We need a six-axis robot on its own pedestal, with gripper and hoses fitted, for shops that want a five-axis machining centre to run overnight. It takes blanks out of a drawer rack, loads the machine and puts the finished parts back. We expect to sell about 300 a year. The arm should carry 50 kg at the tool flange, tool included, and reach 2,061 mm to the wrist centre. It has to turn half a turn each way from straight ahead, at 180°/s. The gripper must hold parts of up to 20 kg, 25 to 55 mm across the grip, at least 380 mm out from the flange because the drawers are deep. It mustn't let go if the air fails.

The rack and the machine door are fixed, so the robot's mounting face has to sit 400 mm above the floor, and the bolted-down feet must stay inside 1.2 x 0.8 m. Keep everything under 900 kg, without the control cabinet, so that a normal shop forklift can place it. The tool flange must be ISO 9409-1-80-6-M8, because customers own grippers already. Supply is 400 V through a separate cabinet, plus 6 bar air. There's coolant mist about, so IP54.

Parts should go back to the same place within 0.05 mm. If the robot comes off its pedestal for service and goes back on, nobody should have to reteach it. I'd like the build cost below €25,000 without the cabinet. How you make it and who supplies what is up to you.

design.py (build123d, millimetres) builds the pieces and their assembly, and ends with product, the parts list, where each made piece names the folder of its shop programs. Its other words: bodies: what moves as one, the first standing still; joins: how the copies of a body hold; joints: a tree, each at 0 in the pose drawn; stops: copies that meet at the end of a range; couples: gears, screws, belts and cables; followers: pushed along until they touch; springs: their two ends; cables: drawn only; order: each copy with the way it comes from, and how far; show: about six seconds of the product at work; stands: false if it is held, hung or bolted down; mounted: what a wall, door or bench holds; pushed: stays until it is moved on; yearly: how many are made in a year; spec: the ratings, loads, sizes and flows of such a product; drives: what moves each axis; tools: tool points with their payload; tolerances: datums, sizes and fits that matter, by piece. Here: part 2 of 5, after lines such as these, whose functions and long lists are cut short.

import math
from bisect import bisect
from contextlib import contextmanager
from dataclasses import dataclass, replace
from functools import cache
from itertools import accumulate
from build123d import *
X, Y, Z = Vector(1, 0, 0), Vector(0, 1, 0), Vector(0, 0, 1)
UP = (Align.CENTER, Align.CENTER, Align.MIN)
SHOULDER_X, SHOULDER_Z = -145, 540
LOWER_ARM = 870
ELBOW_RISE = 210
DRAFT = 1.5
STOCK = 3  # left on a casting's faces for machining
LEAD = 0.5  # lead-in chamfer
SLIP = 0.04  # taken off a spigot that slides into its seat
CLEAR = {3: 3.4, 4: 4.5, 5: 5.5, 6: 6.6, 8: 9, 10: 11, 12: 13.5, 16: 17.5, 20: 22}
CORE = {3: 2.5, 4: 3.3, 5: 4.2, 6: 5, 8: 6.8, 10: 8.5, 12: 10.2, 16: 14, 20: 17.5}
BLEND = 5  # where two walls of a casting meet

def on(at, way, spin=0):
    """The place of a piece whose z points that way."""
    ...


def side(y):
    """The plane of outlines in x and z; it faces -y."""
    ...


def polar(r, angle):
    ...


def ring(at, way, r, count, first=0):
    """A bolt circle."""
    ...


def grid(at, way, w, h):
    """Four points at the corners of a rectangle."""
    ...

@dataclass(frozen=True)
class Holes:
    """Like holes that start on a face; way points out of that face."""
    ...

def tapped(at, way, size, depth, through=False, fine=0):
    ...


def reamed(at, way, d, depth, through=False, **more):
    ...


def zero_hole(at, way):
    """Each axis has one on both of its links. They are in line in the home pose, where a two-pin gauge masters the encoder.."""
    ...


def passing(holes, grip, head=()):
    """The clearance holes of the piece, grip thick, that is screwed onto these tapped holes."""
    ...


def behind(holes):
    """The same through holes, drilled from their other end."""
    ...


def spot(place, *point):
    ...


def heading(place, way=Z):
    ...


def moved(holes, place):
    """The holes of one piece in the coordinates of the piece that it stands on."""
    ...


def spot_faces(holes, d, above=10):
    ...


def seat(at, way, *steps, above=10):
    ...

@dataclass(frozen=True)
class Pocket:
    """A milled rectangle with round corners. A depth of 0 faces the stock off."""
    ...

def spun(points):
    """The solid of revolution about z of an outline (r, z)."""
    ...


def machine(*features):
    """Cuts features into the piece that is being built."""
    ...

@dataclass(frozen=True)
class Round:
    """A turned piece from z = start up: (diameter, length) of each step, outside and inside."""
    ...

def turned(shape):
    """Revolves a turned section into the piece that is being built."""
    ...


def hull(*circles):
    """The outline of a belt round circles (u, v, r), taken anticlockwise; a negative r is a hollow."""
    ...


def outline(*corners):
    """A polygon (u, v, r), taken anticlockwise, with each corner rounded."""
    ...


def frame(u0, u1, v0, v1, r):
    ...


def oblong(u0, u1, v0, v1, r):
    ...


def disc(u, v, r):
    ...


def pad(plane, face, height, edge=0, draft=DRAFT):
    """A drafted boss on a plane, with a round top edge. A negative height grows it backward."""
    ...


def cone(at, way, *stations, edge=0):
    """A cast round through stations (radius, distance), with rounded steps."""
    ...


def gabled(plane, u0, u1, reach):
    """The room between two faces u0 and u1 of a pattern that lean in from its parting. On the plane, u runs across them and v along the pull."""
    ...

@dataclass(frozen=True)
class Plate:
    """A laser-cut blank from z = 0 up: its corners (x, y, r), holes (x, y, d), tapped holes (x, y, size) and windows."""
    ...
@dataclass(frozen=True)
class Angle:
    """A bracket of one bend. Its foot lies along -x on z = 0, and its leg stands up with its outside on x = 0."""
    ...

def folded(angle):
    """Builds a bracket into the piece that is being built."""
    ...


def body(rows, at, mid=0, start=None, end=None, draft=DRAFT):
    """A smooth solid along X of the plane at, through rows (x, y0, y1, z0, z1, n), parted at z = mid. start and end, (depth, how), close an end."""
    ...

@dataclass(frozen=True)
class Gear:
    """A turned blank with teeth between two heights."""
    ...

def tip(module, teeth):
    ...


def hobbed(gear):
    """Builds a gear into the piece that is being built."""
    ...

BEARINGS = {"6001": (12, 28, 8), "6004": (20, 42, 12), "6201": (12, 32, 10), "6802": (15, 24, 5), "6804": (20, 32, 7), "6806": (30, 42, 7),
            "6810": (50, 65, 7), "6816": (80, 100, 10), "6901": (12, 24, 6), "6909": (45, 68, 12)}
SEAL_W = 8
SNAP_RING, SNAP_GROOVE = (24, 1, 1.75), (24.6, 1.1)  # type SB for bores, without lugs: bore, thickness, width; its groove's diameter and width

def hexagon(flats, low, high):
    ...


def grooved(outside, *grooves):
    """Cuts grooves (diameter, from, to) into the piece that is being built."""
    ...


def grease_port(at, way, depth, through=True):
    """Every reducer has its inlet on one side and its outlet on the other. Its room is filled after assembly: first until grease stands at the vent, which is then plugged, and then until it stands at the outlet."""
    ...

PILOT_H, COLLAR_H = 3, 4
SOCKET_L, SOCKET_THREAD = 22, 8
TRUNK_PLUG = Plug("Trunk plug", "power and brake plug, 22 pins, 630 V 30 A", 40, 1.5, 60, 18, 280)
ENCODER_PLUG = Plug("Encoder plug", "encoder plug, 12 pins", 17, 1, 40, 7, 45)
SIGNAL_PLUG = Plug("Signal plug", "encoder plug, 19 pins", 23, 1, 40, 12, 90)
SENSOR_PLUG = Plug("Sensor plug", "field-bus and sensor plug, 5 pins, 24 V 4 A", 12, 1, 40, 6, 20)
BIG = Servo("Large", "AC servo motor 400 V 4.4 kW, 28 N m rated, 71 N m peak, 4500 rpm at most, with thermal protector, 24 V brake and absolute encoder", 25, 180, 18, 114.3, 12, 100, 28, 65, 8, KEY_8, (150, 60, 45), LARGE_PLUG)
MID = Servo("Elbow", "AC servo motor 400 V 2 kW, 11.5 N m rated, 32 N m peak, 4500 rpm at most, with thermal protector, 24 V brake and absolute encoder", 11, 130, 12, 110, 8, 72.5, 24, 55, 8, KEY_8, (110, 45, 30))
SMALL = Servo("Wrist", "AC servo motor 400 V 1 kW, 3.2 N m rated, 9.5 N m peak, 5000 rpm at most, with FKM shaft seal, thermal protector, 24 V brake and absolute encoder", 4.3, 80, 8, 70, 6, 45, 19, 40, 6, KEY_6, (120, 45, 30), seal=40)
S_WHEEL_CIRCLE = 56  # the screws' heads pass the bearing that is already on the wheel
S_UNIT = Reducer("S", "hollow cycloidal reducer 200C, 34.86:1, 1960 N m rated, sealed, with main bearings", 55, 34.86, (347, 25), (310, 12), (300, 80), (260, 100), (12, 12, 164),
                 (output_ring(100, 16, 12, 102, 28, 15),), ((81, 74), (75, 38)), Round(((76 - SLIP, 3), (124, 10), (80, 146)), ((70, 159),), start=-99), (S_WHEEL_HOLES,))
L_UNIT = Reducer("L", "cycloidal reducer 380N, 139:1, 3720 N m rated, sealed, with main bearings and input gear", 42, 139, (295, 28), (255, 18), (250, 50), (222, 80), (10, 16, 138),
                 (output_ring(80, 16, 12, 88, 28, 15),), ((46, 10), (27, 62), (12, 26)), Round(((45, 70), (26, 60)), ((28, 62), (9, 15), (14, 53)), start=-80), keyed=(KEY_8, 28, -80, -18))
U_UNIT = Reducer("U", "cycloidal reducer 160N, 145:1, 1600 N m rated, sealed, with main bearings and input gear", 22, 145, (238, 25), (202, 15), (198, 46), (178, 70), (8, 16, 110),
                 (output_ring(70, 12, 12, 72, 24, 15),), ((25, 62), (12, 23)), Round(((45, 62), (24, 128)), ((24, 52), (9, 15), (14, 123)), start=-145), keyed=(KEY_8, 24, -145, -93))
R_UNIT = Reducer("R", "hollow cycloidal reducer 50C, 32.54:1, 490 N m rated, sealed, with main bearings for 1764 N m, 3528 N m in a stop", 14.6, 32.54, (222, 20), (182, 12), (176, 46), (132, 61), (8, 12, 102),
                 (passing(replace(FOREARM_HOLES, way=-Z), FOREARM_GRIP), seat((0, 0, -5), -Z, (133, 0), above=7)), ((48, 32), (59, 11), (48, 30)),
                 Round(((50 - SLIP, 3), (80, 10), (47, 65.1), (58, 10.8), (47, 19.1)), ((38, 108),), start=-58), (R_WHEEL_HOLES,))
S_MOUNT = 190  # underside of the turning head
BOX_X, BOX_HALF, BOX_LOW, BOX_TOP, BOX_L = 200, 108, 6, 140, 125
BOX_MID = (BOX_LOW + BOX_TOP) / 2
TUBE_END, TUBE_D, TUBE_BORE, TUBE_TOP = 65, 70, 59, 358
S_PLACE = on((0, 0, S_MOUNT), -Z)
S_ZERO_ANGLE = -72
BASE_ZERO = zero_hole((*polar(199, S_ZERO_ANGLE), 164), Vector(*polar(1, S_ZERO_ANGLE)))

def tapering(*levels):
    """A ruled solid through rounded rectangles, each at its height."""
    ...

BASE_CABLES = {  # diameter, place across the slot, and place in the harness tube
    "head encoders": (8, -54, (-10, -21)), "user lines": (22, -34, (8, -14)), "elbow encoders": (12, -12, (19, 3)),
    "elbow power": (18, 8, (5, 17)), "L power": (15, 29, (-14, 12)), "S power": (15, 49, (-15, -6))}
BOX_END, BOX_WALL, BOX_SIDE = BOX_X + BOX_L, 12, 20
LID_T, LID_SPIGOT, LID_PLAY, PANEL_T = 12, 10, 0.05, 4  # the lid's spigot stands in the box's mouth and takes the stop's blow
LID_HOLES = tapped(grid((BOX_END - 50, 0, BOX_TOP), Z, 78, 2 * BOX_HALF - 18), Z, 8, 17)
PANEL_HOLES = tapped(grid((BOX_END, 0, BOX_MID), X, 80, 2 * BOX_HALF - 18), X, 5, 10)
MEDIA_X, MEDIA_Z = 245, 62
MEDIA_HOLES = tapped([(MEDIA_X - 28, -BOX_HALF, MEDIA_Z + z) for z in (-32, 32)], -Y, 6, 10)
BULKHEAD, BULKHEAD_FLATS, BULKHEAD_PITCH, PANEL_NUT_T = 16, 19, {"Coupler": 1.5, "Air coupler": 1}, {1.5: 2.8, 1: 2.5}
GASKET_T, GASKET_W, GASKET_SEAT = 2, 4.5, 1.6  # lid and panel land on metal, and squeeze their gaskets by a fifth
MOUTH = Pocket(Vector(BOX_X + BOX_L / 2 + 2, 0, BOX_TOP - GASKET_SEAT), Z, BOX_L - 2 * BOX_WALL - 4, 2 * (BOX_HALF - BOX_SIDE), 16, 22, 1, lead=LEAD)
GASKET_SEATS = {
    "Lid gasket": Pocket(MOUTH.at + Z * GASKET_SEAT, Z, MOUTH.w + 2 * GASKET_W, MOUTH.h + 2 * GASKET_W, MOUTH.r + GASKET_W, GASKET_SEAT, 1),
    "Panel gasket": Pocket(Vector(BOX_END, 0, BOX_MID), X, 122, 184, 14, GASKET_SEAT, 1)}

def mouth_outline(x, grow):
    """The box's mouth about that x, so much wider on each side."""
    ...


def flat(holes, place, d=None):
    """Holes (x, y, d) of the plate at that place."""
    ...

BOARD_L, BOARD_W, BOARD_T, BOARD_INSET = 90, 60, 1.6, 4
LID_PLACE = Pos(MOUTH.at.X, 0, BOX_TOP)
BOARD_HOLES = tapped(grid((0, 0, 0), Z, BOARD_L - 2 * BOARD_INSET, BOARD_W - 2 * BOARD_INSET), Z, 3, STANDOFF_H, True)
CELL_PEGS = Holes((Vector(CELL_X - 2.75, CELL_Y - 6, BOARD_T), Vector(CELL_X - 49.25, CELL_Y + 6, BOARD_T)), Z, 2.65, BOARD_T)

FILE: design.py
# The S stop: a dog under the turntable swings the lever against one of two buffers, so that the axis passes half a turn each way, by two degrees.
# The lever reaches in past the dog, which therefore meets its flank wherever it was left, and always swings it over.
LEVER_X, LEVER_L, LEVER_W, LEVER_TAPER, LEVER_SWING = 303, 108, 40, 6, 27
LEVER_STOCK, LEVER_T, LEVER_PLAY = 20, 19, 0.3  # both faces are ground after hardening, so that the plate's own thickness doesn't set the end play
LEVER_EYE = reamed([(0, 0, LEVER_T)], Z, 20, LEVER_T, True)
BUSH_D, BUSH_SUNK, BUSH_PROUD = 32, 4, 1.5  # the bush's flange stands in the lid
LEVER_BUSH = Round(((BUSH_D - SLIP, BUSH_SUNK + BUSH_PROUD), (LEVER_EYE.d - 0.1, LEVER_T + LEVER_PLAY)), ((13, BUSH_SUNK + BUSH_PROUD + LEVER_T + LEVER_PLAY),))
LEVER_PIVOT = Pos(LEVER_X - MOUTH.at.X, 0, LID_T)  # on the lid
LEVER = Plate(LEVER_STOCK, tuple((x, k * (LEVER_W / 2 + x * math.tan(math.radians(LEVER_TAPER))), r) for x, k, r in ((-LEVER_L, -1, 7), (LEVER_W / 2, -1, 18), (LEVER_W / 2, 1, 18), (-LEVER_L, 1, 7))))
# A buffer is a mild-steel tube with a soft cap. The drive's peak torque puts 29 kN on it, half of what makes it yield. In a strike at speed it folds up by 25 mm at about 95 kN, over 13 degrees of the axis;
# with the dog's friction on the lever that takes 2.8 kJ
BUFFER_D, BUFFER_BORE, BUFFER_L, BUFFER_FOOT, BUFFER_CAP_T = 26, 19, 44, 4, 3
BUFFER_AT, BUFFER_LEAD, BUFFER_Z = 54, 13, 14  # where its cap meets the lever's flank; how far it is off square to that flank, which stands square to it at half stroke; its height over the lid
BUFFER = Round(((BUFFER_D, BUFFER_L),), ((0, BUFFER_FOOT), (BUFFER_BORE, BUFFER_L - BUFFER_FOOT)))
BUFFER_CAP = Round(((BUFFER_D, BUFFER_CAP_T), (BUFFER_BORE + 0.1, 6)), start=-BUFFER_CAP_T)
BUFFER_HOLE = Holes((Vector(),), -Z, CLEAR[6], BUFFER_FOOT)
LUG_H, LUG_L = 28, 28


def buffer_seat(hand):
    """On the lid, under the middle of a buffer's foot, with x along that buffer and pointing into its lug. hand: 1 on the near side, -1 on the far one."""
    flank = LEVER_PIVOT * Rot(0, 0, hand * LEVER_SWING) * Pos(0, -hand * LEVER_W / 2, 0) * Rot(0, 0, -hand * LEVER_TAPER) * Pos(-BUFFER_AT, 0, 0)
    return flank * Rot(0, 0, hand * (BUFFER_LEAD - 90)) * Pos(BUFFER_CAP_T + BUFFER_L, -hand * (BUFFER_D / 2 - LEAD), 0)


BUFFER_SEATS = [buffer_seat(hand) for hand in (-1, 1)]
LUG_HOLES = [tapped([spot(p, LUG_L, 0, BUFFER_Z)], heading(p, X), 6, LUG_L, True) for p in BUFFER_SEATS]
LID_BOLTS = passing(moved(LID_HOLES, LID_PLACE.inverse()), LID_T - 2)
BOARD_BOLTS = passing(moved(BOARD_HOLES, Pos(0, 0, -LID_SPIGOT)), LID_SPIGOT + LID_T, (7, 11))
LID_FACE = Pocket(-Z * LID_SPIGOT, -Z, 160, 250, 10)
LID_CUTS = (
    LID_FACE, seat(LEVER_PIVOT.position, Z, (BUSH_D, BUSH_SUNK, LEAD), above=0), tapped([LEVER_PIVOT.position - Z * BUSH_SUNK], Z, 12, LID_SPIGOT + LID_T - BUSH_SUNK, True),
    *(Pocket(spot(p, -8, 0, 0.5), Z, 16, 54, 6, above=LUG_H, spin=p.orientation.Z) for p in BUFFER_SEATS), *spot_faces(LID_BOLTS, 16), LID_BOLTS, BOARD_BOLTS)
INSERT_L, INSERT_W, HOUSING_H, HOOD_H, HOUSING_FOOT, CONNECTOR_Y = 82, 35, 29, 60, 5, 45  # size 16B heavy-duty connector
PANEL_PLACE = on((BOX_END, 0, BOX_MID), X)
CONNECTOR_HOLES = tapped(grid((0, 0, 0), Z, 103, 32), Z, 4, PANEL_T, True)
CONNECTOR_PLACES = [Pos(0, y, PANEL_T) for y in (CONNECTOR_Y, -CONNECTOR_Y)]
PANEL = Plate(PANEL_T, frame(-65, 65, 2 - BOX_HALF, BOX_HALF - 2, 6), flat(PANEL_HOLES, PANEL_PLACE), sum((flat(moved(CONNECTOR_HOLES, p), Pos(), 4) for p in CONNECTOR_PLACES), ()),
              tuple(frame(-43, 43, y - 18, y + 18, 2) for y in (CONNECTOR_Y, -CONNECTOR_Y)))
MEDIA_PLACE = Location(Plane((MEDIA_X, -BOX_HALF, MEDIA_Z), x_dir=X, z_dir=-Y))
MEDIA_BRACKET = Angle(5, 104, 42, 120, 5, passing(moved(MEDIA_HOLES, MEDIA_PLACE.inverse()), 5), Holes(tuple(Vector(0, y, z) for y, z in ((34, 100), (34, 70), (0, 100), (0, 70), (-34, 85))), X, BULKHEAD + 0.5, 5))


def gasket_blank(name):
    room = GASKET_SEATS[name]
    outer, inner = (frame(inset - room.w / 2, room.w / 2 - inset, inset - room.h / 2, room.h / 2 - inset, room.r - inset) for inset in (0.2, GASKET_W))
    return Plate(GASKET_T, outer, windows=(inner,))


@cache
def make_gasket(name):
    with BuildPart() as gasket:
        extrude(gasket_blank(name).blank(), GASKET_T)
    return gasket.part


@cache
def lid_casting():
    """Parted under its rim."""
    parting, (front, rear) = Plane.XY.offset(-STOCK), (BOX_X + 2 - MOUTH.at.X, BOX_END - MOUTH.at.X)
    within = pad(parting, oblong(front + 3, rear - 3, 3 - BOX_HALF, BOX_HALF - 3, 6), STOCK + LID_T + LUG_H + 1)
    with BuildPart() as lid:
        add(pad(parting, oblong(front, rear, -BOX_HALF, BOX_HALF, 6), LID_T + STOCK, 2))
        add(pad(parting, mouth_outline(0, STOCK), -LID_SPIGOT))
        for place in BUFFER_SEATS:
            add(place * tapering((-1, (-STOCK - 1, LUG_L + 1, -21, 21, 4)), (LUG_H, (1 - STOCK, 11, -16, 16, 4))) & within)
    return lid.part


@cache
def make_box_lid():
    with BuildPart() as lid:
        add(lid_casting())
        with BuildSketch():
            Rectangle(LID_FACE.w, LID_FACE.h)
            add(mouth_outline(0, -LID_PLAY), mode=Mode.SUBTRACT)
        extrude(amount=-LID_SPIGOT, mode=Mode.SUBTRACT)
        machine(*LID_CUTS, *LUG_HOLES)
    return lid.part


@cache
def make_stop_buffer():
    with BuildPart() as buffer:
        turned(BUFFER)
        machine(BUFFER_HOLE)
    return buffer.part


@cache
def make_buffer_cap():
    with BuildPart() as cap:
        turned(BUFFER_CAP)
    return cap.part


@cache
def make_stop_lever():
    with BuildPart() as lever:
        extrude(LEVER.blank(), LEVER_T)
        machine(LEVER_EYE)
    return lever.part


@cache
def make_lever_bush():
    with BuildPart() as bush:
        turned(LEVER_BUSH)
    return bush.part


@cache
def make_connector_panel():
    with BuildPart() as panel:
        extrude(PANEL.blank(), PANEL.t)
    return panel.part


@cache
def make_media_bracket():
    with BuildPart() as bracket:
        folded(MEDIA_BRACKET)
    return bracket.part


@cache
def make_battery_board():
    """Keeps the six absolute encoders alive while the controller is off.."""
    with BuildPart() as board:
        Box(BOARD_L, BOARD_W, BOARD_T, align=UP)
        machine(replace(passing(BOARD_HOLES, BOARD_T), d=3.2), CELL_PEGS)
    return board.part


@cache
def make_connector_housing():
    with BuildPart() as housing:
        extrude(oblong(-57, 57, -22, 22, 5), HOUSING_FOOT)
        extrude(oblong(-46, 46, -21, 21, 5), HOUSING_H)
        extrude(oblong(-INSERT_L / 2, INSERT_L / 2, -INSERT_W / 2, INSERT_W / 2, 3), -PANEL_T - 8)
        machine(passing(CONNECTOR_HOLES, HOUSING_FOOT))
    return housing.part


@cache
def make_connector_hood():
    with BuildPart() as hood:
        add(tapering((HOUSING_H, (-46, 46, -21, 21, 5)), (HOUSING_H + HOOD_H, (-30, 30, -19, 19, 8))))
        add(hexagon(36, HOUSING_H + HOOD_H, HOUSING_H + HOOD_H + 20))
    return hood.part


COUPLER_H, COUPLER_THREAD, COUPLER_L, AIR_TUBE = 26, 22, 32, 8


@cache
def make_coupler(tube=0):
    """A feed-through has an M12 x 1 socket at each end, and a union a collet for its tube."""
    with BuildPart() as coupler:
        add(hexagon(BULKHEAD_FLATS, 0, 6))
        turned(Round(((14 if tube else 12, COUPLER_L - COUPLER_THREAD), (BULKHEAD, COUPLER_THREAD + 6), (15, COUPLER_H - 6)), start=-COUPLER_L))
        if tube:
            machine(seat(Z * COUPLER_H, Z, (tube, 18), (tube - 2, COUPLER_H + COUPLER_L - 18), (tube, COUPLER_H + COUPLER_L)))
    return coupler.part


@cache
def make_panel_nut(pitch):
    with BuildPart() as nut:
        add(hexagon(BULKHEAD_FLATS, 0, PANEL_NUT_T[pitch]))
        Hole(BULKHEAD / 2)
    return nut.part


# ---------------------------------------------------------------- turning head: ductile iron, parted under its turntable
TABLE_R, TABLE_TOP, TIER_R, TIER_TOP = 215, 224, 186, 242
TABLE_NOSE = ((-255, 105, 62), (-232, -42, 52))
RIM_LUGS = ((S_ZERO_ANGLE, 226, 64, 212), (-37, 246, 70, 208), (193, 304, 36, 214))  # angle, reach, width and top
HEAD_ZEROS = zero_hole((*polar(RIM_LUGS[0][1] - 0.5, S_ZERO_ANGLE), 201), BASE_ZERO.way), zero_hole((SHOULDER_X - 150, 125, SHOULDER_Z), -X)  # for S and for L
TURN_DOG_AT, TURN_DOG_D, TURN_DOG_SUNK = Vector(-226, 0, S_MOUNT), 32, 48  # a plain pin, hardened to 40 HRC, pressed deep into a boss
TURN_DOG = Round(((TURN_DOG_D + 0.03, TURN_DOG_SUNK + 34),), lead=1, start=-TURN_DOG_SUNK)
HUB_R, HUB_TOP, GEAR_ROOM_R, GEAR_ROOM_TOP = 133, 350, 116, 314
GUSSETS, GUSSET_W, GUSSET_TOP = (20, 232, 262), 18, 310
S_MODULE, S_PINION_TEETH, S_WHEEL_TEETH, S_MOTOR_ANGLE, S_MOTOR_SPIN = 2, 27, 108, -42, -25
S_CENTRES = S_MODULE * (S_PINION_TEETH + S_WHEEL_TEETH) / 2
NECK_R, NECK_TOP, NECK_BORE, MOTOR_PLATE_T = 68, 355, BEARINGS["6909"][1], 25
NECK_RIBS, NECK_RIB_W = (240, 300, 340), 12  # angles about the neck
NECK_AT = Vector(*polar(S_CENTRES, S_MOTOR_ANGLE), NECK_TOP)
MOTOR_PLATE_PLACE = on(NECK_AT, Z, S_MOTOR_SPIN)
S_MOTOR = MOTOR_PLATE_PLACE * on((0, 0, MOTOR_PLATE_T), -Z)
NECK_HOLES, NECK_DOWELS = tapped(ring((0, 0, 0), Z, 46, 6), Z, 8, 16), reamed(ring((0, 0, 0), Z, 46, 2, 30), Z, 8, 11)
S_WHEEL_Z, S_BEARING_Z, S_SEAL_Z = 286, 318, 330
_, S_BEARING_D, S_BEARING_W = BEARINGS["6816"]
S_BEARING_FLOAT = 1  # the bearing is pressed on the wheel, and its outer ring floats in an H7 bore
L_AXIS = Vector(SHOULDER_X, 0, SHOULDER_Z)
TOWER_R, TOWER_NEAR, TOWER_FAR, L_MOTOR_Y, L_MOUNT, L_ROOM_R, L_ROOM_Y = 150, 61, 146, 66, 150, 118, 98
MOTOR_PAD, MOTOR_PAD_H = 102, 6  # a raised seat round the L motor's flange: half its width, and its height
TOWER_POCKET = ((-283, 250, 14), (-105, 250, 14), (-105, 340, 10), (-8, 340, 14), (-8, 462, 9), (-75, 392, 60), (-168, 382, 10), (-168, 318, 14), (-242, 318, 14), (-242, 411, 20), (-283, 468, 9))
STOP_R, STOP_D, STOP_H, DOG_ANGLE = 195, 52, 33, 100  # the L dog's radius, and its angle in the home pose
L_STOPS = tuple(L_AXIS + Vector(polar(STOP_R, a)[0], L_MOUNT, polar(STOP_R, a)[1]) for a in (DOG_ANGLE + 135 + 17, DOG_ANGLE - 90 - 17))  # the dog meets each 3 degrees beyond the range
L_PLACE = on(L_AXIS + Y * L_MOUNT, Y)
L_MOTOR = on(L_AXIS + Y * L_MOTOR_Y, Y, 90)
POST_D, POST_SUNK = 36, 30  # a stop's steel post stands in a bore


def stop_cuts(stops, face=STOP_D + 12, sunk=POST_SUNK):
    """The face, the bore and the thread of each stop."""
    return (*(seat(p, Y, (face, 0), (POST_D, sunk, LEAD)) for p in stops), tapped([p - Y * sunk for p in stops], Y, 12, 21))


def seal_seat(axis, room_y, motor_y):
    """Its last step is bored with the reducer's pilot, and the motor's pilot is centred on it from the other side."""
    return seat(axis + Y * room_y, Y, (76, 0), (62, SEAL_W + 1, 1), (50, room_y - motor_y + STOCK + 5, LEAD), above=4)


PAD_TOP = TABLE_TOP + 4
JUNCTION_X, JUNCTION_Y, JUNCTION_PAD = -184, -44, TIER_TOP + 4
JUNCTION_HOLES = tapped([(JUNCTION_X + x, JUNCTION_Y + 32, JUNCTION_PAD) for x in (-18, 18)], Z, 8, 14)
ARM_BRACKET_X, ARM_BRACKET_Y = -150, 300
ARM_BRACKET_HOLES = tapped([(ARM_BRACKET_X + x, 168, PAD_TOP) for x in (-22, 22)], Z, 8, 14)
LEAD_BRACKET_X, LEAD_BRACKET_Y = -74, 15
LEAD_BRACKET_HOLES = tapped([(LEAD_BRACKET_X + x, LEAD_BRACKET_Y - 28, HUB_TOP) for x in (-11, 11)], Z, 6, 14)
S_VENT = grease_port((-45, -85, HUB_TOP), Z, HUB_TOP - GEAR_ROOM_TOP + 2)
S_GREASE = grease_port((NECK_AT.X, NECK_AT.Y - NECK_R - 3, 298), -Y, NECK_R + 5 - NECK_BORE / 2)
L_BOLT_ENDS = Holes(tuple(p - Y * (L_MOUNT - 52) for p in moved(L_UNIT.holes, L_PLACE).at if p.Z > SHOULDER_Z - 50), -Y, CORE[10], 72)  # the upper reducer bolts' holes run through the tower
S_BOLT_ENDS = Holes(tuple(Vector(*polar(S_UNIT.case_bolts[2], a), TIER_TOP + 2) for a in (45, 225, 255, 285)), Z, CORE[12], 24)  # where nothing stands over them, the S reducer bolts' holes run through too
RIM_TAPS = [tapped([(*polar(reach - 14, angle), top)], Z, 8, top - S_MOUNT, True) for angle, reach, _, top in RIM_LUGS[1:]]
L_GREASE = grease_port(L_AXIS + Vector(0, L_MOTOR_Y, 106), -Y, L_ROOM_Y - L_MOTOR_Y + 4)
TABLE_HOLES = Holes(tuple(Vector(*polar(TABLE_R - 14, a), TABLE_TOP) for a in (0, 60, 205, 280)), Z, CLEAR[8], TABLE_TOP - S_MOUNT + STOCK)  # hold the casting on the mill
HEAD_CUTS = (
    Pocket(Vector(-45, 0, S_MOUNT), -Z, 600, 470, 10),
    seat((0, 0, S_MOUNT), -Z, (S_UNIT.pilot[0], S_UNIT.pilot[1] + 2, 1), above=0),
    seat((0, 0, GEAR_ROOM_TOP + 2), -Z, (124, 0), (S_BEARING_D, S_BEARING_Z + S_BEARING_W + S_BEARING_FLOAT - GEAR_ROOM_TOP - 2, 1), (90, S_SEAL_Z - GEAR_ROOM_TOP - 2), (80, S_SEAL_Z + SEAL_W - GEAR_ROOM_TOP - 2, 1), (TUBE_END + 4, HUB_TOP - GEAR_ROOM_TOP + 4, LEAD), above=4),
    moved(S_UNIT.holes, S_PLACE), seat(TURN_DOG_AT, -Z, (TURN_DOG_D, TURN_DOG_SUNK, 1), above=0),
    seat(NECK_AT, Z, (2 * NECK_R + 6, 0), (NECK_BORE, 86, 1)), moved(NECK_HOLES, MOTOR_PLATE_PLACE), moved(NECK_DOWELS, MOTOR_PLATE_PLACE),
    *spot_faces(S_VENT, 20), S_VENT, Pocket(Vector(LEAD_BRACKET_X, LEAD_BRACKET_Y - 20, HUB_TOP), Z, 52, 52, 10), LEAD_BRACKET_HOLES,
    Pocket(Vector(JUNCTION_X - 5, JUNCTION_Y + 25, JUNCTION_PAD), Z, 100, 70, 10), JUNCTION_HOLES,
    Pocket(Vector(ARM_BRACKET_X, 192, PAD_TOP + 15), Y, 120, 30, 10, 40), ARM_BRACKET_HOLES,
    seat(L_AXIS + Y * L_MOUNT, Y, (2 * TOWER_R + 8, 0), (L_UNIT.pilot[0], L_UNIT.pilot[1] + 2, 1)), moved(L_UNIT.holes, L_PLACE),
    seal_seat(L_AXIS, L_ROOM_Y, L_MOTOR_Y), *stop_cuts(L_STOPS),
    Pocket(L_AXIS + Y * L_MOTOR_Y, -Y, 188, 188, 20, above=20), seat(L_AXIS + Y * L_MOTOR_Y, -Y, (BIG.pilot, PILOT_H + 2, 1), above=0), moved(BIG.holes, L_MOTOR),
    *spot_faces(L_GREASE, 20, 14), L_GREASE)


def tower_outline():
    """The tower, the rib to its rear stop, and the column in which that stop's post stands."""
    (x, z), rear = (SHOULDER_X, SHOULDER_Z), L_STOPS[1]
    return hull((x - 142, 212, 16), (x + 142, 212, 16), (x, z, TOWER_R)), hull((x + 60, 212, 16), (rear.X + 26, 212, 16), (rear.X, rear.Z, 34), (x + 90, z + 40, 20)), hull((rear.X, 232, 32), (rear.X, rear.Z, 31))


def leaning_wall(shape, near, edge):
    """It stands against the tower's far face, and its near face has draft."""
    with BuildPart() as wall:
        extrude(side(TOWER_FAR) * shape, TOWER_FAR)
        split(bisect_by=Plane((0, near, SHOULDER_Z + TOWER_R), z_dir=(0, 1, -math.tan(math.radians(DRAFT)))))
        fillet(wall.faces().sort_by(Axis.Y)[0].edges(), edge)
    return wall.part


@cache
def head_casting():
    parting = Plane.XY.offset(S_MOUNT - STOCK)
    tower, rib, column = tower_outline()
    with BuildPart() as head:
        add(pad(parting, hull((0, 0, TABLE_R), *TABLE_NOSE), TABLE_TOP - parting.origin.Z, 6, 3))
        add(cone((0, 0, 0), Z, (TIER_R + 2, TABLE_TOP - 10), (TIER_R, TIER_TOP), (HUB_R + 3, TIER_TOP + 2), (HUB_R, HUB_TOP + STOCK), edge=6))
        fillet(head.edges(Select.NEW), BLEND)
        add(cone(NECK_AT, Z, (NECK_R + 4, TABLE_TOP - 10 - NECK_TOP), (NECK_R, STOCK), edge=2))
        fillet(head.edges(Select.NEW), BLEND)
        for angle in GUSSETS:
            add(Rot(0, 0, angle) * tapering((TABLE_TOP, (HUB_R - 12, TIER_R - 2, -GUSSET_W / 2 - 2, GUSSET_W / 2 + 2, 8)), (GUSSET_TOP, (HUB_R - 11, HUB_R + 10, -GUSSET_W / 2, GUSSET_W / 2, 8))))
        for angle in NECK_RIBS:
            add(Pos(NECK_AT.X, NECK_AT.Y) * Rot(0, 0, angle) * pad(Plane.XY.offset(TABLE_TOP - 10), oblong(NECK_R - 4, NECK_R + 11, -NECK_RIB_W / 2 - 3, NECK_RIB_W / 2 + 3, 7), NECK_TOP - TABLE_TOP, 2))
        add(leaning_wall(tower, TOWER_NEAR, 14))
        add(leaning_wall(oblong(SHOULDER_X - MOTOR_PAD, SHOULDER_X + MOTOR_PAD, TABLE_TOP - 30, SHOULDER_Z + MOTOR_PAD, 26), TOWER_NEAR - MOTOR_PAD_H, 4))
        add(leaning_wall(hull((SHOULDER_X, SHOULDER_Z + 80, 18), (SHOULDER_X, L_GREASE.at[0].Z, 17)), TOWER_NEAR - MOTOR_PAD_H + 1, 3))
        add(leaning_wall(rib, TOWER_FAR - 28, 8))
        add(leaning_wall(column, TOWER_FAR - 58, 8))
        for angle, reach, width, top in RIM_LUGS:
            add(Rot(0, 0, angle) * pad(parting, oblong(reach - 60, reach, -width / 2, width / 2, 12), top - parting.origin.Z, 4, 3))
        for x, y, top in ((JUNCTION_X, JUNCTION_Y + 28, JUNCTION_PAD), (ARM_BRACKET_X, 166, PAD_TOP)):
            add(pad(parting, oblong(x - 42, x + 42, y - 22, y + 22, 10), top + STOCK - parting.origin.Z, 2))
        add(cone(TURN_DOG_AT, Z, (TURN_DOG_D - 1, 20), (TURN_DOG_D - 2, TURN_DOG_SUNK + 6), edge=4))
        add(cone(L_AXIS, Y, (TOWER_R - 0.5, TOWER_FAR - 2), (TOWER_R - 1.5, L_MOUNT + STOCK)))
        for stop in L_STOPS:
            add(cone(stop, Y, (STOP_D / 2 + 4, -8), (STOP_D / 2 + 3, STOCK)))
    return head.part


@cache
def head_cores():
    """The gear room under the hub, and the rooms in the tower."""
    with BuildPart() as under:
        add(cone((0, 0, 0), Z, (150, S_MOUNT - STOCK), (149, S_MOUNT + 10), (GEAR_ROOM_R + 3, S_MOUNT + 11), (GEAR_ROOM_R, GEAR_ROOM_TOP), (28, GEAR_ROOM_TOP + 0.5), (27, HUB_TOP + STOCK), edge=4))
        add(cone(NECK_AT, -Z, (NECK_BORE / 2 - STOCK, -STOCK), (NECK_BORE / 2 - STOCK, NECK_TOP - 232), edge=8))
    with BuildPart() as tower:
        add(cone(L_AXIS, Y, (L_ROOM_R + 2, L_MOUNT + STOCK), (L_ROOM_R, L_ROOM_Y + 2), edge=8))
        add(pad(side(L_MOUNT + STOCK), outline(*TOWER_POCKET), L_MOUNT + STOCK - 88, 6))
    return under.part, tower.part


@cache
def make_head():
    with BuildPart() as head:
        add(head_casting())
        add(head_cores(), mode=Mode.SUBTRACT)
        machine(TABLE_HOLES, *HEAD_CUTS)
        machine(S_GREASE, L_BOLT_ENDS, S_BOLT_ENDS, *RIM_TAPS, *HEAD_ZEROS)
    return head.part


S_FACE = 24
S_PINION_L = NECK_TOP + MOTOR_PLATE_T - COLLAR_H - S_WHEEL_Z + 1
S_SLEEVE_L = S_PINION_L - S_FACE - 17  # the pinion's own bearing sits between its sleeve and its teeth
S_PINION = Gear(S_MODULE, S_PINION_TEETH, Round(((42, S_SLEEVE_L), (45.01, 12), (48.5, 3), (tip(S_MODULE, S_PINION_TEETH), S_FACE + 2)), ((BIG.shaft, S_PINION_L),)), S_PINION_L - S_FACE - 2, S_PINION_L, BIG.key, BIG.shaft)
S_WHEEL = Gear(S_MODULE, S_WHEEL_TEETH, Round(((tip(S_MODULE, S_WHEEL_TEETH), S_FACE), (85, S_BEARING_Z - S_WHEEL_Z - S_FACE), (80, 9)), ((76, 4), (68, S_BEARING_Z - S_WHEEL_Z + 5))), 0, S_FACE)
S_WHEEL_BOLTS = passing(tapped(ring((0, 0, 0), Z, S_WHEEL_CIRCLE, 6), Z, 6, 0), S_FACE, (11, 12))


CAPS = {8: Round(((40, 5),), ((CLEAR[8], 5),)), 6: Round(((25, 4),), ((CLEAR[6], 4),))}  # by the size of their screw


@cache
def make_pinion_cap(size):
    """Draws a pinion onto its motor's shaft.."""
    with BuildPart() as cap:
        turned(CAPS[size])
    return cap.part


@cache
def make_s_pinion():
    with BuildPart() as pinion:
        hobbed(S_PINION)
    return pinion.part


@cache
def make_s_wheel():
    """The hollow centre gear on the S reducer's input.."""
    with BuildPart() as wheel:
        hobbed(S_WHEEL)
        machine(S_WHEEL_BOLTS)
    return wheel.part


MOTOR_PLATE = Plate(MOTOR_PLATE_T, frame(-93, 93, -93, 93, 22))
NECK_BOLTS = passing(NECK_HOLES, MOTOR_PLATE_T - PILOT_H - 2, (15, 9))
MOTOR_PLATE_CUTS = (
    seat((0, 0, MOTOR_PLATE_T), Z, (BIG.pilot, PILOT_H + 2, 1), (NECK_BORE, MOTOR_PLATE_T), above=0), NECK_BOLTS, replace(NECK_DOWELS, at=tuple(p + Z * NECK_BOLTS.depth for p in NECK_DOWELS.at), depth=NECK_BOLTS.depth, through=True),
    replace(moved(BIG.holes, MOTOR_PLATE_PLACE.inverse() * S_MOTOR), depth=MOTOR_PLATE_T, through=True))


@cache
def make_motor_plate():
    with BuildPart() as plate:
        extrude(MOTOR_PLATE.blank(), MOTOR_PLATE_T)
        machine(*MOTOR_PLATE_CUTS)
    return plate.part


STOP_SEAT, POST_HEAD = 12, 3
STOP_POST = Round(((POST_D + 6, POST_HEAD), (POST_D - SLIP, POST_SUNK + STOP_H - POST_HEAD)), ((20, STOP_H - STOP_SEAT), (CLEAR[12], POST_SUNK + STOP_SEAT)))
# In the aluminium elbow the post is of mild steel and stands three times as deep. It holds the U drive's 30 kN, and in a strike at speed it bends before its boss yields
LONG_POST_SUNK = 3 * POST_SUNK
LONG_POST = Round(((POST_D + 6, POST_HEAD), (POST_D - SLIP, LONG_POST_SUNK + STOP_H - POST_HEAD)), ((20, LONG_POST_SUNK - POST_SUNK + STOP_H - STOP_SEAT), (0, POST_SUNK + STOP_SEAT)))
LONG_POST_HOLE = Holes((Z * LONG_POST.length,), Z, CLEAR[12], POST_SUNK + STOP_SEAT)
STOP_PAD = Round(((STOP_D, STOP_H - POST_HEAD),), ((POST_D, STOP_H - POST_HEAD),))


@cache
def make_stop_post():
    """Takes the dog's blow; its head traps the pad."""
    with BuildPart() as post:
        turned(STOP_POST)
    return post.part


@cache
def make_long_stop_post():
    with BuildPart() as post:
        turned(LONG_POST)
        machine(LONG_POST_HOLE)
    return post.part


@cache
def make_turn_dog():
    with BuildPart() as dog:
        turned(TURN_DOG)
    return dog.part


@cache
def make_stop_pad():
    with BuildPart() as stop:
        turned(STOP_PAD)
    return stop.part


# ---------------------------------------------------------------- harness brackets and boxes
JUNCTION, JUNCTION_FOOT = (94, 100, 50), 12  # width, height and depth of a multi-port box
JUNCTION_Z = 345
SOCKET_NECK, GLAND_L = 2, 10


@dataclass(frozen=True)
class Junction:
    """A sealed box: sockets (plug, way, place along that side), and glands (way, place along that side, height) of the leads that it comes with."""
    name: str
    what: str
    sockets: tuple
    glands: tuple = ()

    @staticmethod
    def port(way, along, z, proud):
        w, h, deep = JUNCTION
        return on(Vector(way.X * w / 2, way.Y * h / 2, way.Z * deep + z * (not way.Z)) + way * proud + (Y if way.X else X) * along, way)

    def socket(self, k):
        return self.port(*self.sockets[k][1:], JUNCTION[2] / 2, SOCKET_NECK)

    def gland(self, k):
        return self.port(*self.glands[k], GLAND_L)


ENCODER_BOX = Junction("Encoder box", "junction box IP67 for two encoders, with their leads", ((ENCODER_PLUG, -X, 33),), ((Z, 18, 0), (Y, 28, 25)))
ELBOW_JUNCTION = Junction("Junction box", "junction box IP67 for four motors and their encoders, 500 V 35 A, with their leads", ((TRUNK_PLUG, -X, -24), (SIGNAL_PLUG, -X, 24)),
                          tuple((way, along, z) for way in (-Y, X) for along in (20, -10) for z in (14, 36)))
BUS_BOX = Junction("Bus box", "field-bus input and output module IP67, 24 V", tuple((SENSOR_PLUG, X, y) for y in (18, 0, -18, -36, 36)))
JUNCTION_SCREWS = tapped(grid((0, 0, 0), Z, 70, 56), Z, 6, 10)
JUNCTION_PLACE = Location(Plane((JUNCTION_X, JUNCTION_Y, JUNCTION_Z), x_dir=X, z_dir=-Y))

JUNCTION_BRACKET_PLACE = Pos(JUNCTION_X, JUNCTION_Y, JUNCTION_PAD) * Rot(0, 0, -90)
BRACKET_T = 6
JUNCTION_BRACKET = Angle(BRACKET_T, 88, 48, 146, BRACKET_T, passing(moved(JUNCTION_HOLES, JUNCTION_BRACKET_PLACE.inverse()), BRACKET_T),
                         replace(moved(JUNCTION_SCREWS, JUNCTION_BRACKET_PLACE.inverse() * JUNCTION_PLACE), depth=BRACKET_T, through=True))
TRUNKS = {"elbow power": -21, "elbow encoders": -2, "user lines": 19}  # place across a clamp
LEADS = {"head encoders": -22, "S power": 0, "L power": 18}  # these end on the head
CLAMP_W, CLAMP_H, CLAMP_PLATE_T, CLAMP_BITE, CLAMP_FLARE = 20, 14, 3, 1, 1  # of one half


@dataclass(frozen=True, eq=False)
class Clamp:
    """Two halves and a cover plate, which two screws draw onto three cables."""
    name: str
    cover: str
    length: float
    cables: dict

    @property
    def bores(self):
        return [(x, BASE_CABLES[name][0] - CLAMP_BITE) for name, x in self.cables.items()]

    @property
    def holes(self):
        return tapped([(k * (self.length / 2 - 8), 0, 0) for k in (-1, 1)], Z, 6, 13)

    @property
    def bolts(self):
        return passing(self.holes, CLAMP_H)

    @property
    def plate(self):
        return Plate(CLAMP_PLATE_T, frame(-self.length / 2, self.length / 2, -CLAMP_W / 2, CLAMP_W / 2, 2), flat(self.holes, Pos()))


TRUNK_CLAMP, LEAD_CLAMP = Clamp("Harness clamp", "Clamp plate", 92, TRUNKS), Clamp("Lead clamp", "Lead clamp plate", 80, LEADS)
LEAD_BRACKET_T = 5
LEAD_BRACKET_PLACE = Pos(LEAD_BRACKET_X, LEAD_BRACKET_Y, HUB_TOP) * Rot(0, 0, 90)
HUB_CLAMP = on((LEAD_BRACKET_X, LEAD_BRACKET_Y - LEAD_BRACKET_T, HUB_TOP + 55), -Y, 90)
LEAD_BRACKET = Angle(LEAD_BRACKET_T, 40, 40, 95, LEAD_BRACKET_T, passing(moved(LEAD_BRACKET_HOLES, LEAD_BRACKET_PLACE.inverse()), LEAD_BRACKET_T),
                     behind(replace(moved(LEAD_CLAMP.holes, LEAD_BRACKET_PLACE.inverse() * HUB_CLAMP), depth=LEAD_BRACKET_T, through=True)))
ARM_BRACKET_PLACE = Pos(ARM_BRACKET_X, ARM_BRACKET_Y, PAD_TOP) * Rot(0, 0, 90)
HEAD_CLAMP = on((ARM_BRACKET_X, ARM_BRACKET_Y, 330), Y)
ARM_BRACKET = Angle(BRACKET_T, 96, 146, 120, BRACKET_T, passing(moved(ARM_BRACKET_HOLES, ARM_BRACKET_PLACE.inverse()), BRACKET_T),
                    replace(moved(TRUNK_CLAMP.holes, ARM_BRACKET_PLACE.inverse() * HEAD_CLAMP), depth=BRACKET_T, through=True))
S_LEAD = Vector(-110, -190, 350), Vector(8, -208, 318)  # the S motor's power cable runs between these, with its encoder lead tied to it
TIE_AT, TIE_SPIN, TIE_SPAN, TIE_W, TIE_T = 8, 2, 13, 4.8, 1.3


@cache
def make_cable_tie():
    """Pulled tight, and cut off at its head."""
    thick, thin = BASE_CABLES["S power"][0] / 2, ENCODER_PLUG.cable / 2
    with BuildPart() as tie:
        extrude(hull((0, 0, thick + TIE_T), (TIE_SPAN, 0, thin + TIE_T)), TIE_W / 2, both=True)
        with Locations((-thick - 3, 0, 0)):
            Box(5, 8, 8)
        extrude(hull((0, 0, thick), (TIE_SPAN, 0, thin)), TIE_W, both=True, mode=Mode.SUBTRACT)
    return tie.part


@cache
def make_junction_bracket():
    with BuildPart() as bracket:
        folded(JUNCTION_BRACKET)
    return bracket.part


@cache
def make_harness_bracket():
    """Carries the harness round the lower arm's far side.."""
    with BuildPart() as bracket:
        folded(ARM_BRACKET)
    return bracket.part


@cache
def make_lead_bracket():
    """Anchors the head's own three cables over the tube, so that no twist or pull reaches their plugs.."""
    with BuildPart() as bracket:
        folded(LEAD_BRACKET)
    return bracket.part


@cache
def make_clamp(kind):
    """One half."""
    with BuildPart() as clamp:
        Box(kind.length, CLAMP_W, CLAMP_H, align=UP)
        for x, d in kind.bores:
            r, end = d / 2, CLAMP_W / 2
            add(on((x, 0, CLAMP_H), Y) * spun([(0, -end), (r + CLAMP_FLARE, -end), (r, CLAMP_FLARE - end), (r, end - CLAMP_FLARE), (r + CLAMP_FLARE, end), (0, end)]), mode=Mode.SUBTRACT)
        machine(kind.bolts)
    return clamp.part


@cache
def make_clamp_plate(kind):
    """Spreads the screws' load on the acetal.."""
    with BuildPart() as cover:
        extrude(kind.plate.blank(), CLAMP_PLATE_T)
    return cover.part


@cache
def make_junction_box(kind):
    w, h, deep = JUNCTION
    with BuildPart() as box:
        add(pad(Plane.XY, oblong(-w / 2, w / 2, -h / 2, h / 2, 8), deep, 4, 1))
        for k, (plug, *_) in enumerate(kind.sockets):
            add(kind.socket(k) * spun(Round(((plug.size + 4, 2 * SOCKET_NECK), (plug.size, SOCKET_THREAD)), lead=0, start=-2 * SOCKET_NECK).outline()))
        for k in range(len(kind.glands)):
            add(kind.gland(k) * hexagon(17, -GLAND_L - 2, 0))
        machine(passing(JUNCTION_SCREWS, deep, (14, deep - JUNCTION_FOOT)))
    return box.part


# ---------------------------------------------------------------- lower arm: a hollow aluminium casting, parted at ARM_MID
# Its two carrier seats are cut in one clamping, so that L and U run parallel. Only the gantry reaches both, and it circles them out
ARM_MID, ARM_NEAR, ARM_FAR = 240, 192, 288
ARM_PLANE = Plane((0, 0, 0), x_dir=Z, z_dir=Y)
ARM_ROWS = (  # along the arm, front, back, near side, far side, fullness
    (-150, -150, 150, 192, 288, 6), (70, -133, 148, 192, 288, 6), (150, -94, 143, 190, 290, 6), (240, -80, 134, 187, 293, 6), (360, -74, 126, 186, 294, 6),
    (490, -76, 119, 186, 294, 6), (610, -84, 110, 187, 293, 6), (720, -96, 104, 190, 290, 6), (800, -110, 110, 192, 288, 6), (985, -115, 115, 192, 288, 6))
ARM_ROOM = ((50, -120, 132, 206, 274, 5), (150, -79, 128, 204, 276, 5), (240, -66, 120, 201, 279, 5), (360, -60, 112, 200, 280, 5), (490, -62, 105, 200, 280, 5), (610, -70, 96, 201, 279, 5), (720, -82, 90, 204, 276, 5), (840, -97, 97, 206, 274, 5))
L_RELIEF, L_RELIEF_DEPTH, HUB_WALL = L_UNIT.barrel[0] + 6, 12, 18  # the near side is bored out for the L reducer's case, and the hub keeps this wall round that bore
ARM_HUBS = ((0, ((L_RELIEF / 2 + HUB_WALL, ARM_NEAR), (L_RELIEF / 2 + HUB_WALL, ARM_NEAR + L_RELIEF_DEPTH + HUB_WALL), (126, ARM_MID + 10), (126, ARM_FAR))),
            (LOWER_ARM, ((101, ARM_NEAR), (101, ARM_FAR))))  # the solid metal round each axis: place along the arm, and (radius, y)
CORE_HOLES, CORE_HOLE_D, CORE_SEAT_Y = ((18, 299), (7, 603)), 70, 191
WINDOWS, WINDOW_W, WINDOW_L = ((26, 390), (7, 610)), 76, 120  # the harness passes these in the far side
PANEL_SUNK, PANEL_Y = (-36, 84, 283, 480, 10), 190
BACK_LUGS, LUG_T = ((178, 231), (122, 723)), 48
LUG_HOLE = Holes((Vector(BACK_LUGS[0][0] - 18, ARM_MID - LUG_T / 2, BACK_LUGS[0][1]),), -Y, CLEAR[8], LUG_T)  # holds the casting on the router
DOG_Y, DOG_W, DOG_L, DOG_H, DOG_R, DOG_SCREWS = 186, 40, 56, 40, 8, 28
DOG_SUNK = 10  # a dog stands in a pocket, whose wall takes the blow
DOGS = (polar(STOP_R, DOG_ANGLE), (-44, 720), (44, 720))
DOG_PADS = (((-66, 152, 10), (50, 152, 14), (50, 212, 24), (-8, 234, 60), (-66, 232, 10)), *(frame(x - 32, x + 32, s - 40, s + 40, 10) for x, s in DOGS[1:]))
DOG_FACES = (Pocket(Vector(-8, DOG_Y, 193), -Y, 140, 104, 10, above=6), Pocket(Vector(0, DOG_Y, DOGS[1][1]), -Y, 176, 100, 10, above=6))
DOG_POCKETS = tuple(Pocket(Vector(x, DOG_Y, s), -Y, DOG_W + 0.1, DOG_L + 0.1, DOG_R, DOG_SUNK, 0, lead=LEAD) for x, s in DOGS)
DOG_HOLES = tapped([(x, DOG_Y + DOG_SUNK, s + k * DOG_SCREWS / 2) for x, s in DOGS for k in (-1, 1)], -Y, 12, 26)
BACK_BOSS = (112, 196, 13)  # x, s and radius
ARM_ZEROS = zero_hole((-150, ARM_MID, 0), -X), zero_hole((115, ARM_MID, LOWER_ARM), X)  # for L and for U
ARM_CLAMP_Y = 300
ARM_CLAMPS = [on((x, ARM_CLAMP_Y, s), Y) for x, s in ((26, 300), (7, 725))]
ARM_EARTH = tapped([ARM_CLAMPS[0].position + Vector(-64, 0, 12)], Y, 6, 12)
ARM_EARTH_PLACE = on(ARM_EARTH.at[0], Y, -90)
U_MOUNT = 139
L_SEAT, U_SEAT = 32, 40  # the walls that the carriers' screws clamp
L_FACE, U_FACE = L_MOUNT + L_UNIT.output[1], U_MOUNT + U_UNIT.output[1]
U_BOLTS = passing(moved(U_UNIT.output_holes[0], on((0, U_MOUNT, LOWER_ARM), Y)), U_SEAT)
L_BOLTS = passing(moved(L_UNIT.output_holes[0], on((0, L_MOUNT, 0), Y)), L_SEAT)
DIMPLE = 6  # the grease outlets of both reducers lie under the machined faces, and hold the casting on the router
ARM_GREASE = [grease_port((0, face + wall - DIMPLE, s), Y, wall - 2 * DIMPLE) for face, wall, s in ((L_FACE, L_SEAT, 0), (U_FACE, U_SEAT, LOWER_ARM))]
ARM_CUTS = (
    seat((0, ARM_NEAR, 0), -Y, (L_RELIEF, L_RELIEF_DEPTH), (L_UNIT.output[0], L_FACE - ARM_NEAR, 1), above=4),
    seat((0, ARM_NEAR + 3, LOWER_ARM), -Y, (U_UNIT.barrel[0], 0), (U_UNIT.output[0], U_FACE - ARM_NEAR - 3, 1), above=6),
    *(seat((x, CORE_SEAT_Y, s), -Y, (CORE_HOLE_D + 10, 0), (CORE_HOLE_D, 14, 1), above=7) for x, s in CORE_HOLES),
    *DOG_FACES, *DOG_POCKETS, DOG_HOLES, Pocket(ARM_EARTH.at[0], Y, 44, 44, 10, above=6), ARM_EARTH,
    seat((0, L_FACE + L_SEAT, 0), Y, (208, 0), above=30), L_BOLTS, seat((0, U_FACE + U_SEAT, LOWER_ARM), Y, (170, 0), above=50), U_BOLTS,
    *(Pocket(p.position, Y, TRUNK_CLAMP.length + 30, CLAMP_W + 30, 10, above=6) for p in ARM_CLAMPS), *(moved(TRUNK_CLAMP.holes, p) for p in ARM_CLAMPS))


@cache
def arm_casting():
    with BuildPart() as arm:
        add(body(ARM_ROWS, ARM_PLANE, ARM_MID, (150, "barrel"), (115, "barrel"), 2 * DRAFT))
        for x, s in BACK_LUGS:
            for way in (1, -1):
                add(pad(side(ARM_MID), hull((x - 70, s, 34), (x - 16, s, 16)), way * LUG_T / 2, 5, 3))
        for corners in DOG_PADS:
            add(pad(side(ARM_MID - 20), outline(*corners), ARM_MID - 20 - DOG_Y + STOCK, 2))
        add(pad(side(ARM_MID - 20), disc(*BACK_BOSS), ARM_MID - 20 - DOG_Y, 4, 3))
        add(cone(ARM_EARTH.at[0], Y, (14, -30), (13, STOCK), edge=2))
        for x, _, s in (p.position for p in ARM_CLAMPS):
            add(pad(side(ARM_MID + 20), oblong(x - TRUNK_CLAMP.length / 2 - 4, x + TRUNK_CLAMP.length / 2 + 4, s - CLAMP_W / 2 - 4, s + CLAMP_W / 2 + 4, 8), ARM_MID + 20 - ARM_CLAMP_Y - STOCK, 2))
        add(pad(side(PANEL_Y - 10), oblong(*PANEL_SUNK), -10, 2, 10), mode=Mode.SUBTRACT)
        for s, unit, face, wall, far_r in ((0, L_UNIT, L_FACE, L_SEAT, 104), (LOWER_ARM, U_UNIT, U_FACE, U_SEAT, 85)):
            near_r = unit.output[0] / 2 - STOCK
            add(cone((0, 0, s), Y, (near_r, ARM_NEAR - 10), (near_r - 2, face - STOCK), edge=5), mode=Mode.SUBTRACT)
            add(cone((0, 0, s), Y, (far_r + 5, ARM_FAR + 10), (far_r + 2, face + wall + STOCK), edge=5), mode=Mode.SUBTRACT)
            for floor, way in ((face + DIMPLE, -Y), (face + wall - DIMPLE, Y)):
                add(cone((0, floor, s), way, (16, 0), (24, 2 * DIMPLE)), mode=Mode.SUBTRACT)
    return arm.part


@cache
def arm_core():
    """The hollow, with the necks that carry it through both sides."""
    with BuildPart() as room:
        add(body(ARM_ROOM, ARM_PLANE, ARM_MID))
        for s, stations in ARM_HUBS:
            add(cone((0, 0, s), Y, *stations), mode=Mode.SUBTRACT)
        for x, s in DOGS:
            add(pad(side(ARM_NEAR), oblong(x - 26, x + 26, s - 34, s + 34, 16), -41, 8), mode=Mode.SUBTRACT)
        for x, s in CORE_HOLES:
            add(cone((x, 0, s), Y, (CORE_HOLE_D / 2 - 2, ARM_MID - 20), (CORE_HOLE_D / 2 - 4, ARM_NEAR - 40)))
        for x, s in WINDOWS:
            add(pad(side(ARM_MID + 20), oblong(x - WINDOW_W / 2, x + WINDOW_W / 2, s - WINDOW_L / 2, s + WINDOW_L / 2, 30), ARM_MID + 20 - ARM_FAR - 40))
    return room.part


@cache
def make_lower_arm():
    with BuildPart() as arm:
        add(arm_casting())
        add(arm_core(), mode=Mode.SUBTRACT)
        machine(LUG_HOLE, *ARM_GREASE, *ARM_CUTS, *ARM_ZEROS)
    return arm.part


CORE_PLUG = Round(((CORE_HOLE_D + 8, 3), (CORE_HOLE_D + 1, 9)), ((0, 3), (CORE_HOLE_D - 8, 9)), 0.8, -3)
PLUG_GROOVES = tuple((CORE_HOLE_D - 2, z, z + 2) for z in (0.5, 4.5))  # leave two ribs that grip the bore
DOG_SEAT = 22
DOG_BOLTS = passing(tapped([(0, k * DOG_SCREWS / 2, 0) for k in (-1, 1)], Z, 12, 0), DOG_H, (20, DOG_H - DOG_SEAT))
DOG_FACE = frame(-DOG_W / 2, DOG_W / 2, -DOG_L / 2, DOG_L / 2, DOG_R)


@cache
def make_core_plug():
    with BuildPart() as plug:
        turned(CORE_PLUG)
        grooved(CORE_HOLE_D + 2, *PLUG_GROOVES)
    return plug.part


@cache
def make_stop_dog():
    with BuildPart() as dog:
        extrude(outline(*DOG_FACE), DOG_H)
        machine(DOG_BOLTS)
    return dog.part


# ---------------------------------------------------------------- elbow housing: aluminium, parted at y = 0
R_MOUNT, MOTOR_X, REAR_WALL, U_MOTOR_Y = -205, -55, -75, -10
U_AXIS = Vector(0, 0, -ELBOW_RISE)
DRUM_ROWS = ((-216, -113, 113, -113, 113, 2), (-188, -113, 113, -113, 113, 2), (-158, -109, 119, -117, 117, 2.6), (-115, -102, 122, -118, 118, 3), (-44, -100, 122, -118, 118, 3))
U_BOSS_R, U_ROOM_R, U_ROOM_Y = 126, 88, 28
WEB, WEB_SIDES = ((-172, -75, 20), (-160, -145, 22), (-70, -262, 34), (-76, -75, 14)), (12, -30)
RIBS, RIB_Y = (((-150, -70, 13), (-104, -212, 13)), ((-74, -60, 14), (-62, -130, 14))), 104
U_STOP, U_STOP_R, U_STOP_WEB = U_AXIS + Vector(-143, U_MOUNT, 73), 35, 24  # its place, its boss, and half the web that ties the boss to the hub
SPUR_MODULE, SPUR_CENTRES, LOBE_R = 1.5, 69, 40
WRIST_MOTORS = {"R": (0, 0), "B": (-120, -90), "T": (120, 0)}  # angle from the top about x, and the way that its sockets stand
MOTOR_AT = {axis: Vector(MOTOR_X, -polar(SPUR_CENTRES, a)[1], polar(SPUR_CENTRES, a)[0]) for axis, (a, _) in WRIST_MOTORS.items()}
MOTOR_PLACE = {axis: on(MOTOR_AT[axis], -X, -spin) for axis, (_, spin) in WRIST_MOTORS.items()}
U_PLACE = on(U_AXIS + Y * U_MOUNT, Y)
U_MOTOR = on(U_AXIS + Y * U_MOTOR_Y, Y)
R_PLACE = on((R_MOUNT, 0, 0), -X)
R_RECESS, R_WHEEL_WAY = 17, 108  # the room of the R carrier's screws, and the bore that the R wheel passes
R_STEADY_X = -179  # the bearing that carries the R pinion's far end
R_STEADY_GROOVE = seat((R_STEADY_X - BEARINGS["6802"][2] - SNAP_GROOVE[1], 0, SPUR_CENTRES), -X, SNAP_GROOVE, above=0)  # a snap ring keeps that bearing in when the warm housing lets go of it
END_ROOM = 0.5  # between that bearing and the pinion's shoulder, and behind the T shaft's rear bearing, which floats in its bore
SIDE_PAD, SIDE_X, SIDE_Z = 122, -130, -12
SIDE_HOLES = tapped(grid((SIDE_X, -SIDE_PAD, SIDE_Z), -Y, 70, 56), -Y, 8, 13)
ELBOW_BOX = on((SIDE_X, SIDE_PAD, 50), Y)
ELBOW_BRACKET_PLACE = Location(Plane((-320, SIDE_PAD, -52), x_dir=-X, z_dir=Y))  # ahead of the U stop, where the lower arm never comes
ELBOW_BRACKET_HOLES = tapped(grid((-150, SIDE_PAD, ELBOW_BRACKET_PLACE.position.Z), Y, 36, 56), Y, 8, 12)
ELBOW_CLAMP = ELBOW_BRACKET_PLACE * Location(Plane((-BRACKET_T, 0, 150), x_dir=-Y, z_dir=-X))
ELBOW_BRACKET = Angle(BRACKET_T, 96, 200, 170, BRACKET_T, passing(moved(ELBOW_BRACKET_HOLES, ELBOW_BRACKET_PLACE.inverse()), BRACKET_T),
                      replace(moved(TRUNK_CLAMP.holes, ELBOW_BRACKET_PLACE.inverse() * ELBOW_CLAMP), depth=BRACKET_T, through=True))
SIDE_PADS = {-1: (SIDE_Z - 42, SIDE_Z + 76, 60), 1: (-96, 90, 0)}  # on each hand: from z, to z, and where it rises from the drum
ELBOW_ZEROS = zero_hole(U_AXIS + Vector(123, 120, 0), X), zero_hole((R_MOUNT + 10, 0, 113), Z)  # for U and for R
U_GREASE = [grease_port(U_AXIS + Vector(0, U_MOTOR_Y - STOCK, z), -Y, U_ROOM_Y - U_MOTOR_Y + STOCK + 4) for z in (-79, 79)]
SPUR_INLET, SPUR_VENT = grease_port((MOTOR_X, 0, -55), X, MOTOR_X - REAR_WALL + 5), grease_port((-130, 0, 122), Z, 15)  # low at the rear, and over the R pinion; the outlet is in the forearm
ELBOW_CUTS = (
    seat((R_MOUNT, 0, 0), -X, (236, 0), (R_UNIT.pilot[0], R_RECESS, 1), (R_WHEEL_WAY, 44), above=14), moved(R_UNIT.holes, R_PLACE),
    seat((R_MOUNT + R_RECESS, 0, SPUR_CENTRES), -X, (23.99, R_STEADY_X - R_MOUNT - R_RECESS, LEAD), (21, 24), above=0),
    seat((REAR_WALL, 0, 0), -X, (40, 0), (24, 7 + END_ROOM, 0.5), (20, 9), above=5),
    Pocket(Vector(MOTOR_X, 0, 30), X, 224, 260, 10, above=14),
    *(seat(at, X, (SMALL.pilot, MOTOR_X - REAR_WALL + 6, 1), above=0) for at in MOTOR_AT.values()), *(replace(moved(SMALL.holes, p), depth=11) for p in MOTOR_PLACE.values()),
    seat(U_AXIS + Y * U_MOUNT, Y, (2 * U_BOSS_R, 0), (U_UNIT.pilot[0], U_UNIT.pilot[1] + 2, 1)), moved(U_UNIT.holes, U_PLACE),
    seal_seat(U_AXIS, U_ROOM_Y, U_MOTOR_Y), *stop_cuts([U_STOP], 2 * U_STOP_R + 6, LONG_POST_SUNK),
    Pocket(U_AXIS + Y * U_MOTOR_Y, -Y, 138, 138, 16), seat(U_AXIS + Y * U_MOTOR_Y, -Y, (MID.pilot, PILOT_H + 2, 1), above=0), moved(MID.holes, U_MOTOR), SPUR_INLET,
    *(Pocket(Vector(SIDE_X, way.Y * SIDE_PAD, -3), way, 130, 196, 10) for way in (-Y, Y)), SIDE_HOLES, ELBOW_BRACKET_HOLES, moved(JUNCTION_SCREWS, ELBOW_BOX))


@cache
def elbow_casting():
    with BuildPart() as drum:
        add(body(DRUM_ROWS, Plane.XZ))
        add(gabled(Plane.XY, R_MOUNT - STOCK + 1, MOTOR_X + STOCK - 1, 125), mode=Mode.INTERSECT)
    with BuildPart() as elbow:
        add(cone(U_AXIS, Y, (U_BOSS_R, 0), (U_BOSS_R - 4, U_MOUNT + STOCK)))
        add(cone(U_AXIS, -Y, (U_BOSS_R, 0), (U_BOSS_R - 1, STOCK - U_MOTOR_Y), edge=8))
        for height in WEB_SIDES:
            add(pad(side(0), hull(*WEB), height, 6, 3))
        for rib in RIBS:
            add(pad(side(0), hull(*rib), -RIB_Y, 5))
        add(cone(U_STOP, Y, (U_STOP_R + 3, -U_STOP.Y), (U_STOP_R, STOCK), edge=2))
        hub = U_AXIS + (U_STOP - Y * U_MOUNT - U_AXIS).normalized() * U_BOSS_R
        add(pad(side(0), hull((U_STOP.X, U_STOP.Z, U_STOP_WEB), (hub.X, hub.Z, U_STOP_WEB)), 4 - U_MOUNT, 3))
        add(pad(side(0), hull((U_STOP.X, U_STOP.Z, 16), (U_STOP.X + 20, -80, 16)), 4 - SIDE_PAD, 4))  # this rib backs the stop's boss
        for hand, (low, high, root) in SIDE_PADS.items():
            add(pad(side(hand * root), oblong(SIDE_X - 52, SIDE_X + 52, low, high, 14), -hand * (SIDE_PAD + STOCK - root), 2))
        add(drum.part)
        add(cone(U_AXIS, Y, (U_ROOM_R + 4, U_MOUNT + STOCK + 1), (U_ROOM_R, U_ROOM_Y + 2), edge=8), mode=Mode.SUBTRACT)
    return elbow.part


@cache
def elbow_core():
    """The room of the three spur stages."""
    lobes = hull(*((at.Y, at.Z, LOBE_R) for at in (MOTOR_AT[axis] for axis in "RTB")))
    with BuildPart() as room:
        add(pad(Plane.YZ.offset(-167), lobes, 167 + REAR_WALL - STOCK, 5, 0.5))
        add(cone((0, 0, 0), -X, (R_WHEEL_WAY / 2 - STOCK, 160), (R_WHEEL_WAY / 2 - STOCK - 1, 250)))
    return room.part


@cache
def make_elbow_housing():
    with BuildPart() as elbow:
        add(elbow_casting())
        add(elbow_core(), mode=Mode.SUBTRACT)
        machine(*ELBOW_CUTS, R_STEADY_GROOVE, *U_GREASE, SPUR_VENT, *ELBOW_ZEROS)
    return elbow.part


@cache
def make_elbow_bracket():
    """Takes the harness over from the U axis, and holds it clear of the stop.."""
    with BuildPart() as bracket:
        folded(ELBOW_BRACKET)
    return bracket.part


# ---------------------------------------------------------------- spur stages of the wrist motors
SPUR_FACE = 16
STAGES = {"R": (24, 68, -150), "B": (36, 56, -117), "T": (42, 50, -96)}  # teeth of pinion and wheel, and their front face
T_WHEEL_X, B_WHEEL_X, B_TUBE_X, T_SHAFT_X = -74, -98, -112, -68  # the rear end of each
B_TUBE_D, B_TUBE_BORE, T_SHAFT_D = 20, 14, 12
B_SPLINE, T_SPLINE, SPLINE_L, HOB_RUN_OUT, NECK_FILLET = 38, 22, 26, 8, 3


R_JOURNAL, R_SOCKET = 6, SMALL.shaft_l - COLLAR_H + 2
R_PINION_L = MOTOR_X - COLLAR_H - R_STEADY_X + R_JOURNAL
R_PINION_HOLE = Holes((Z * R_PINION_L,), Z, 7, R_PINION_L)
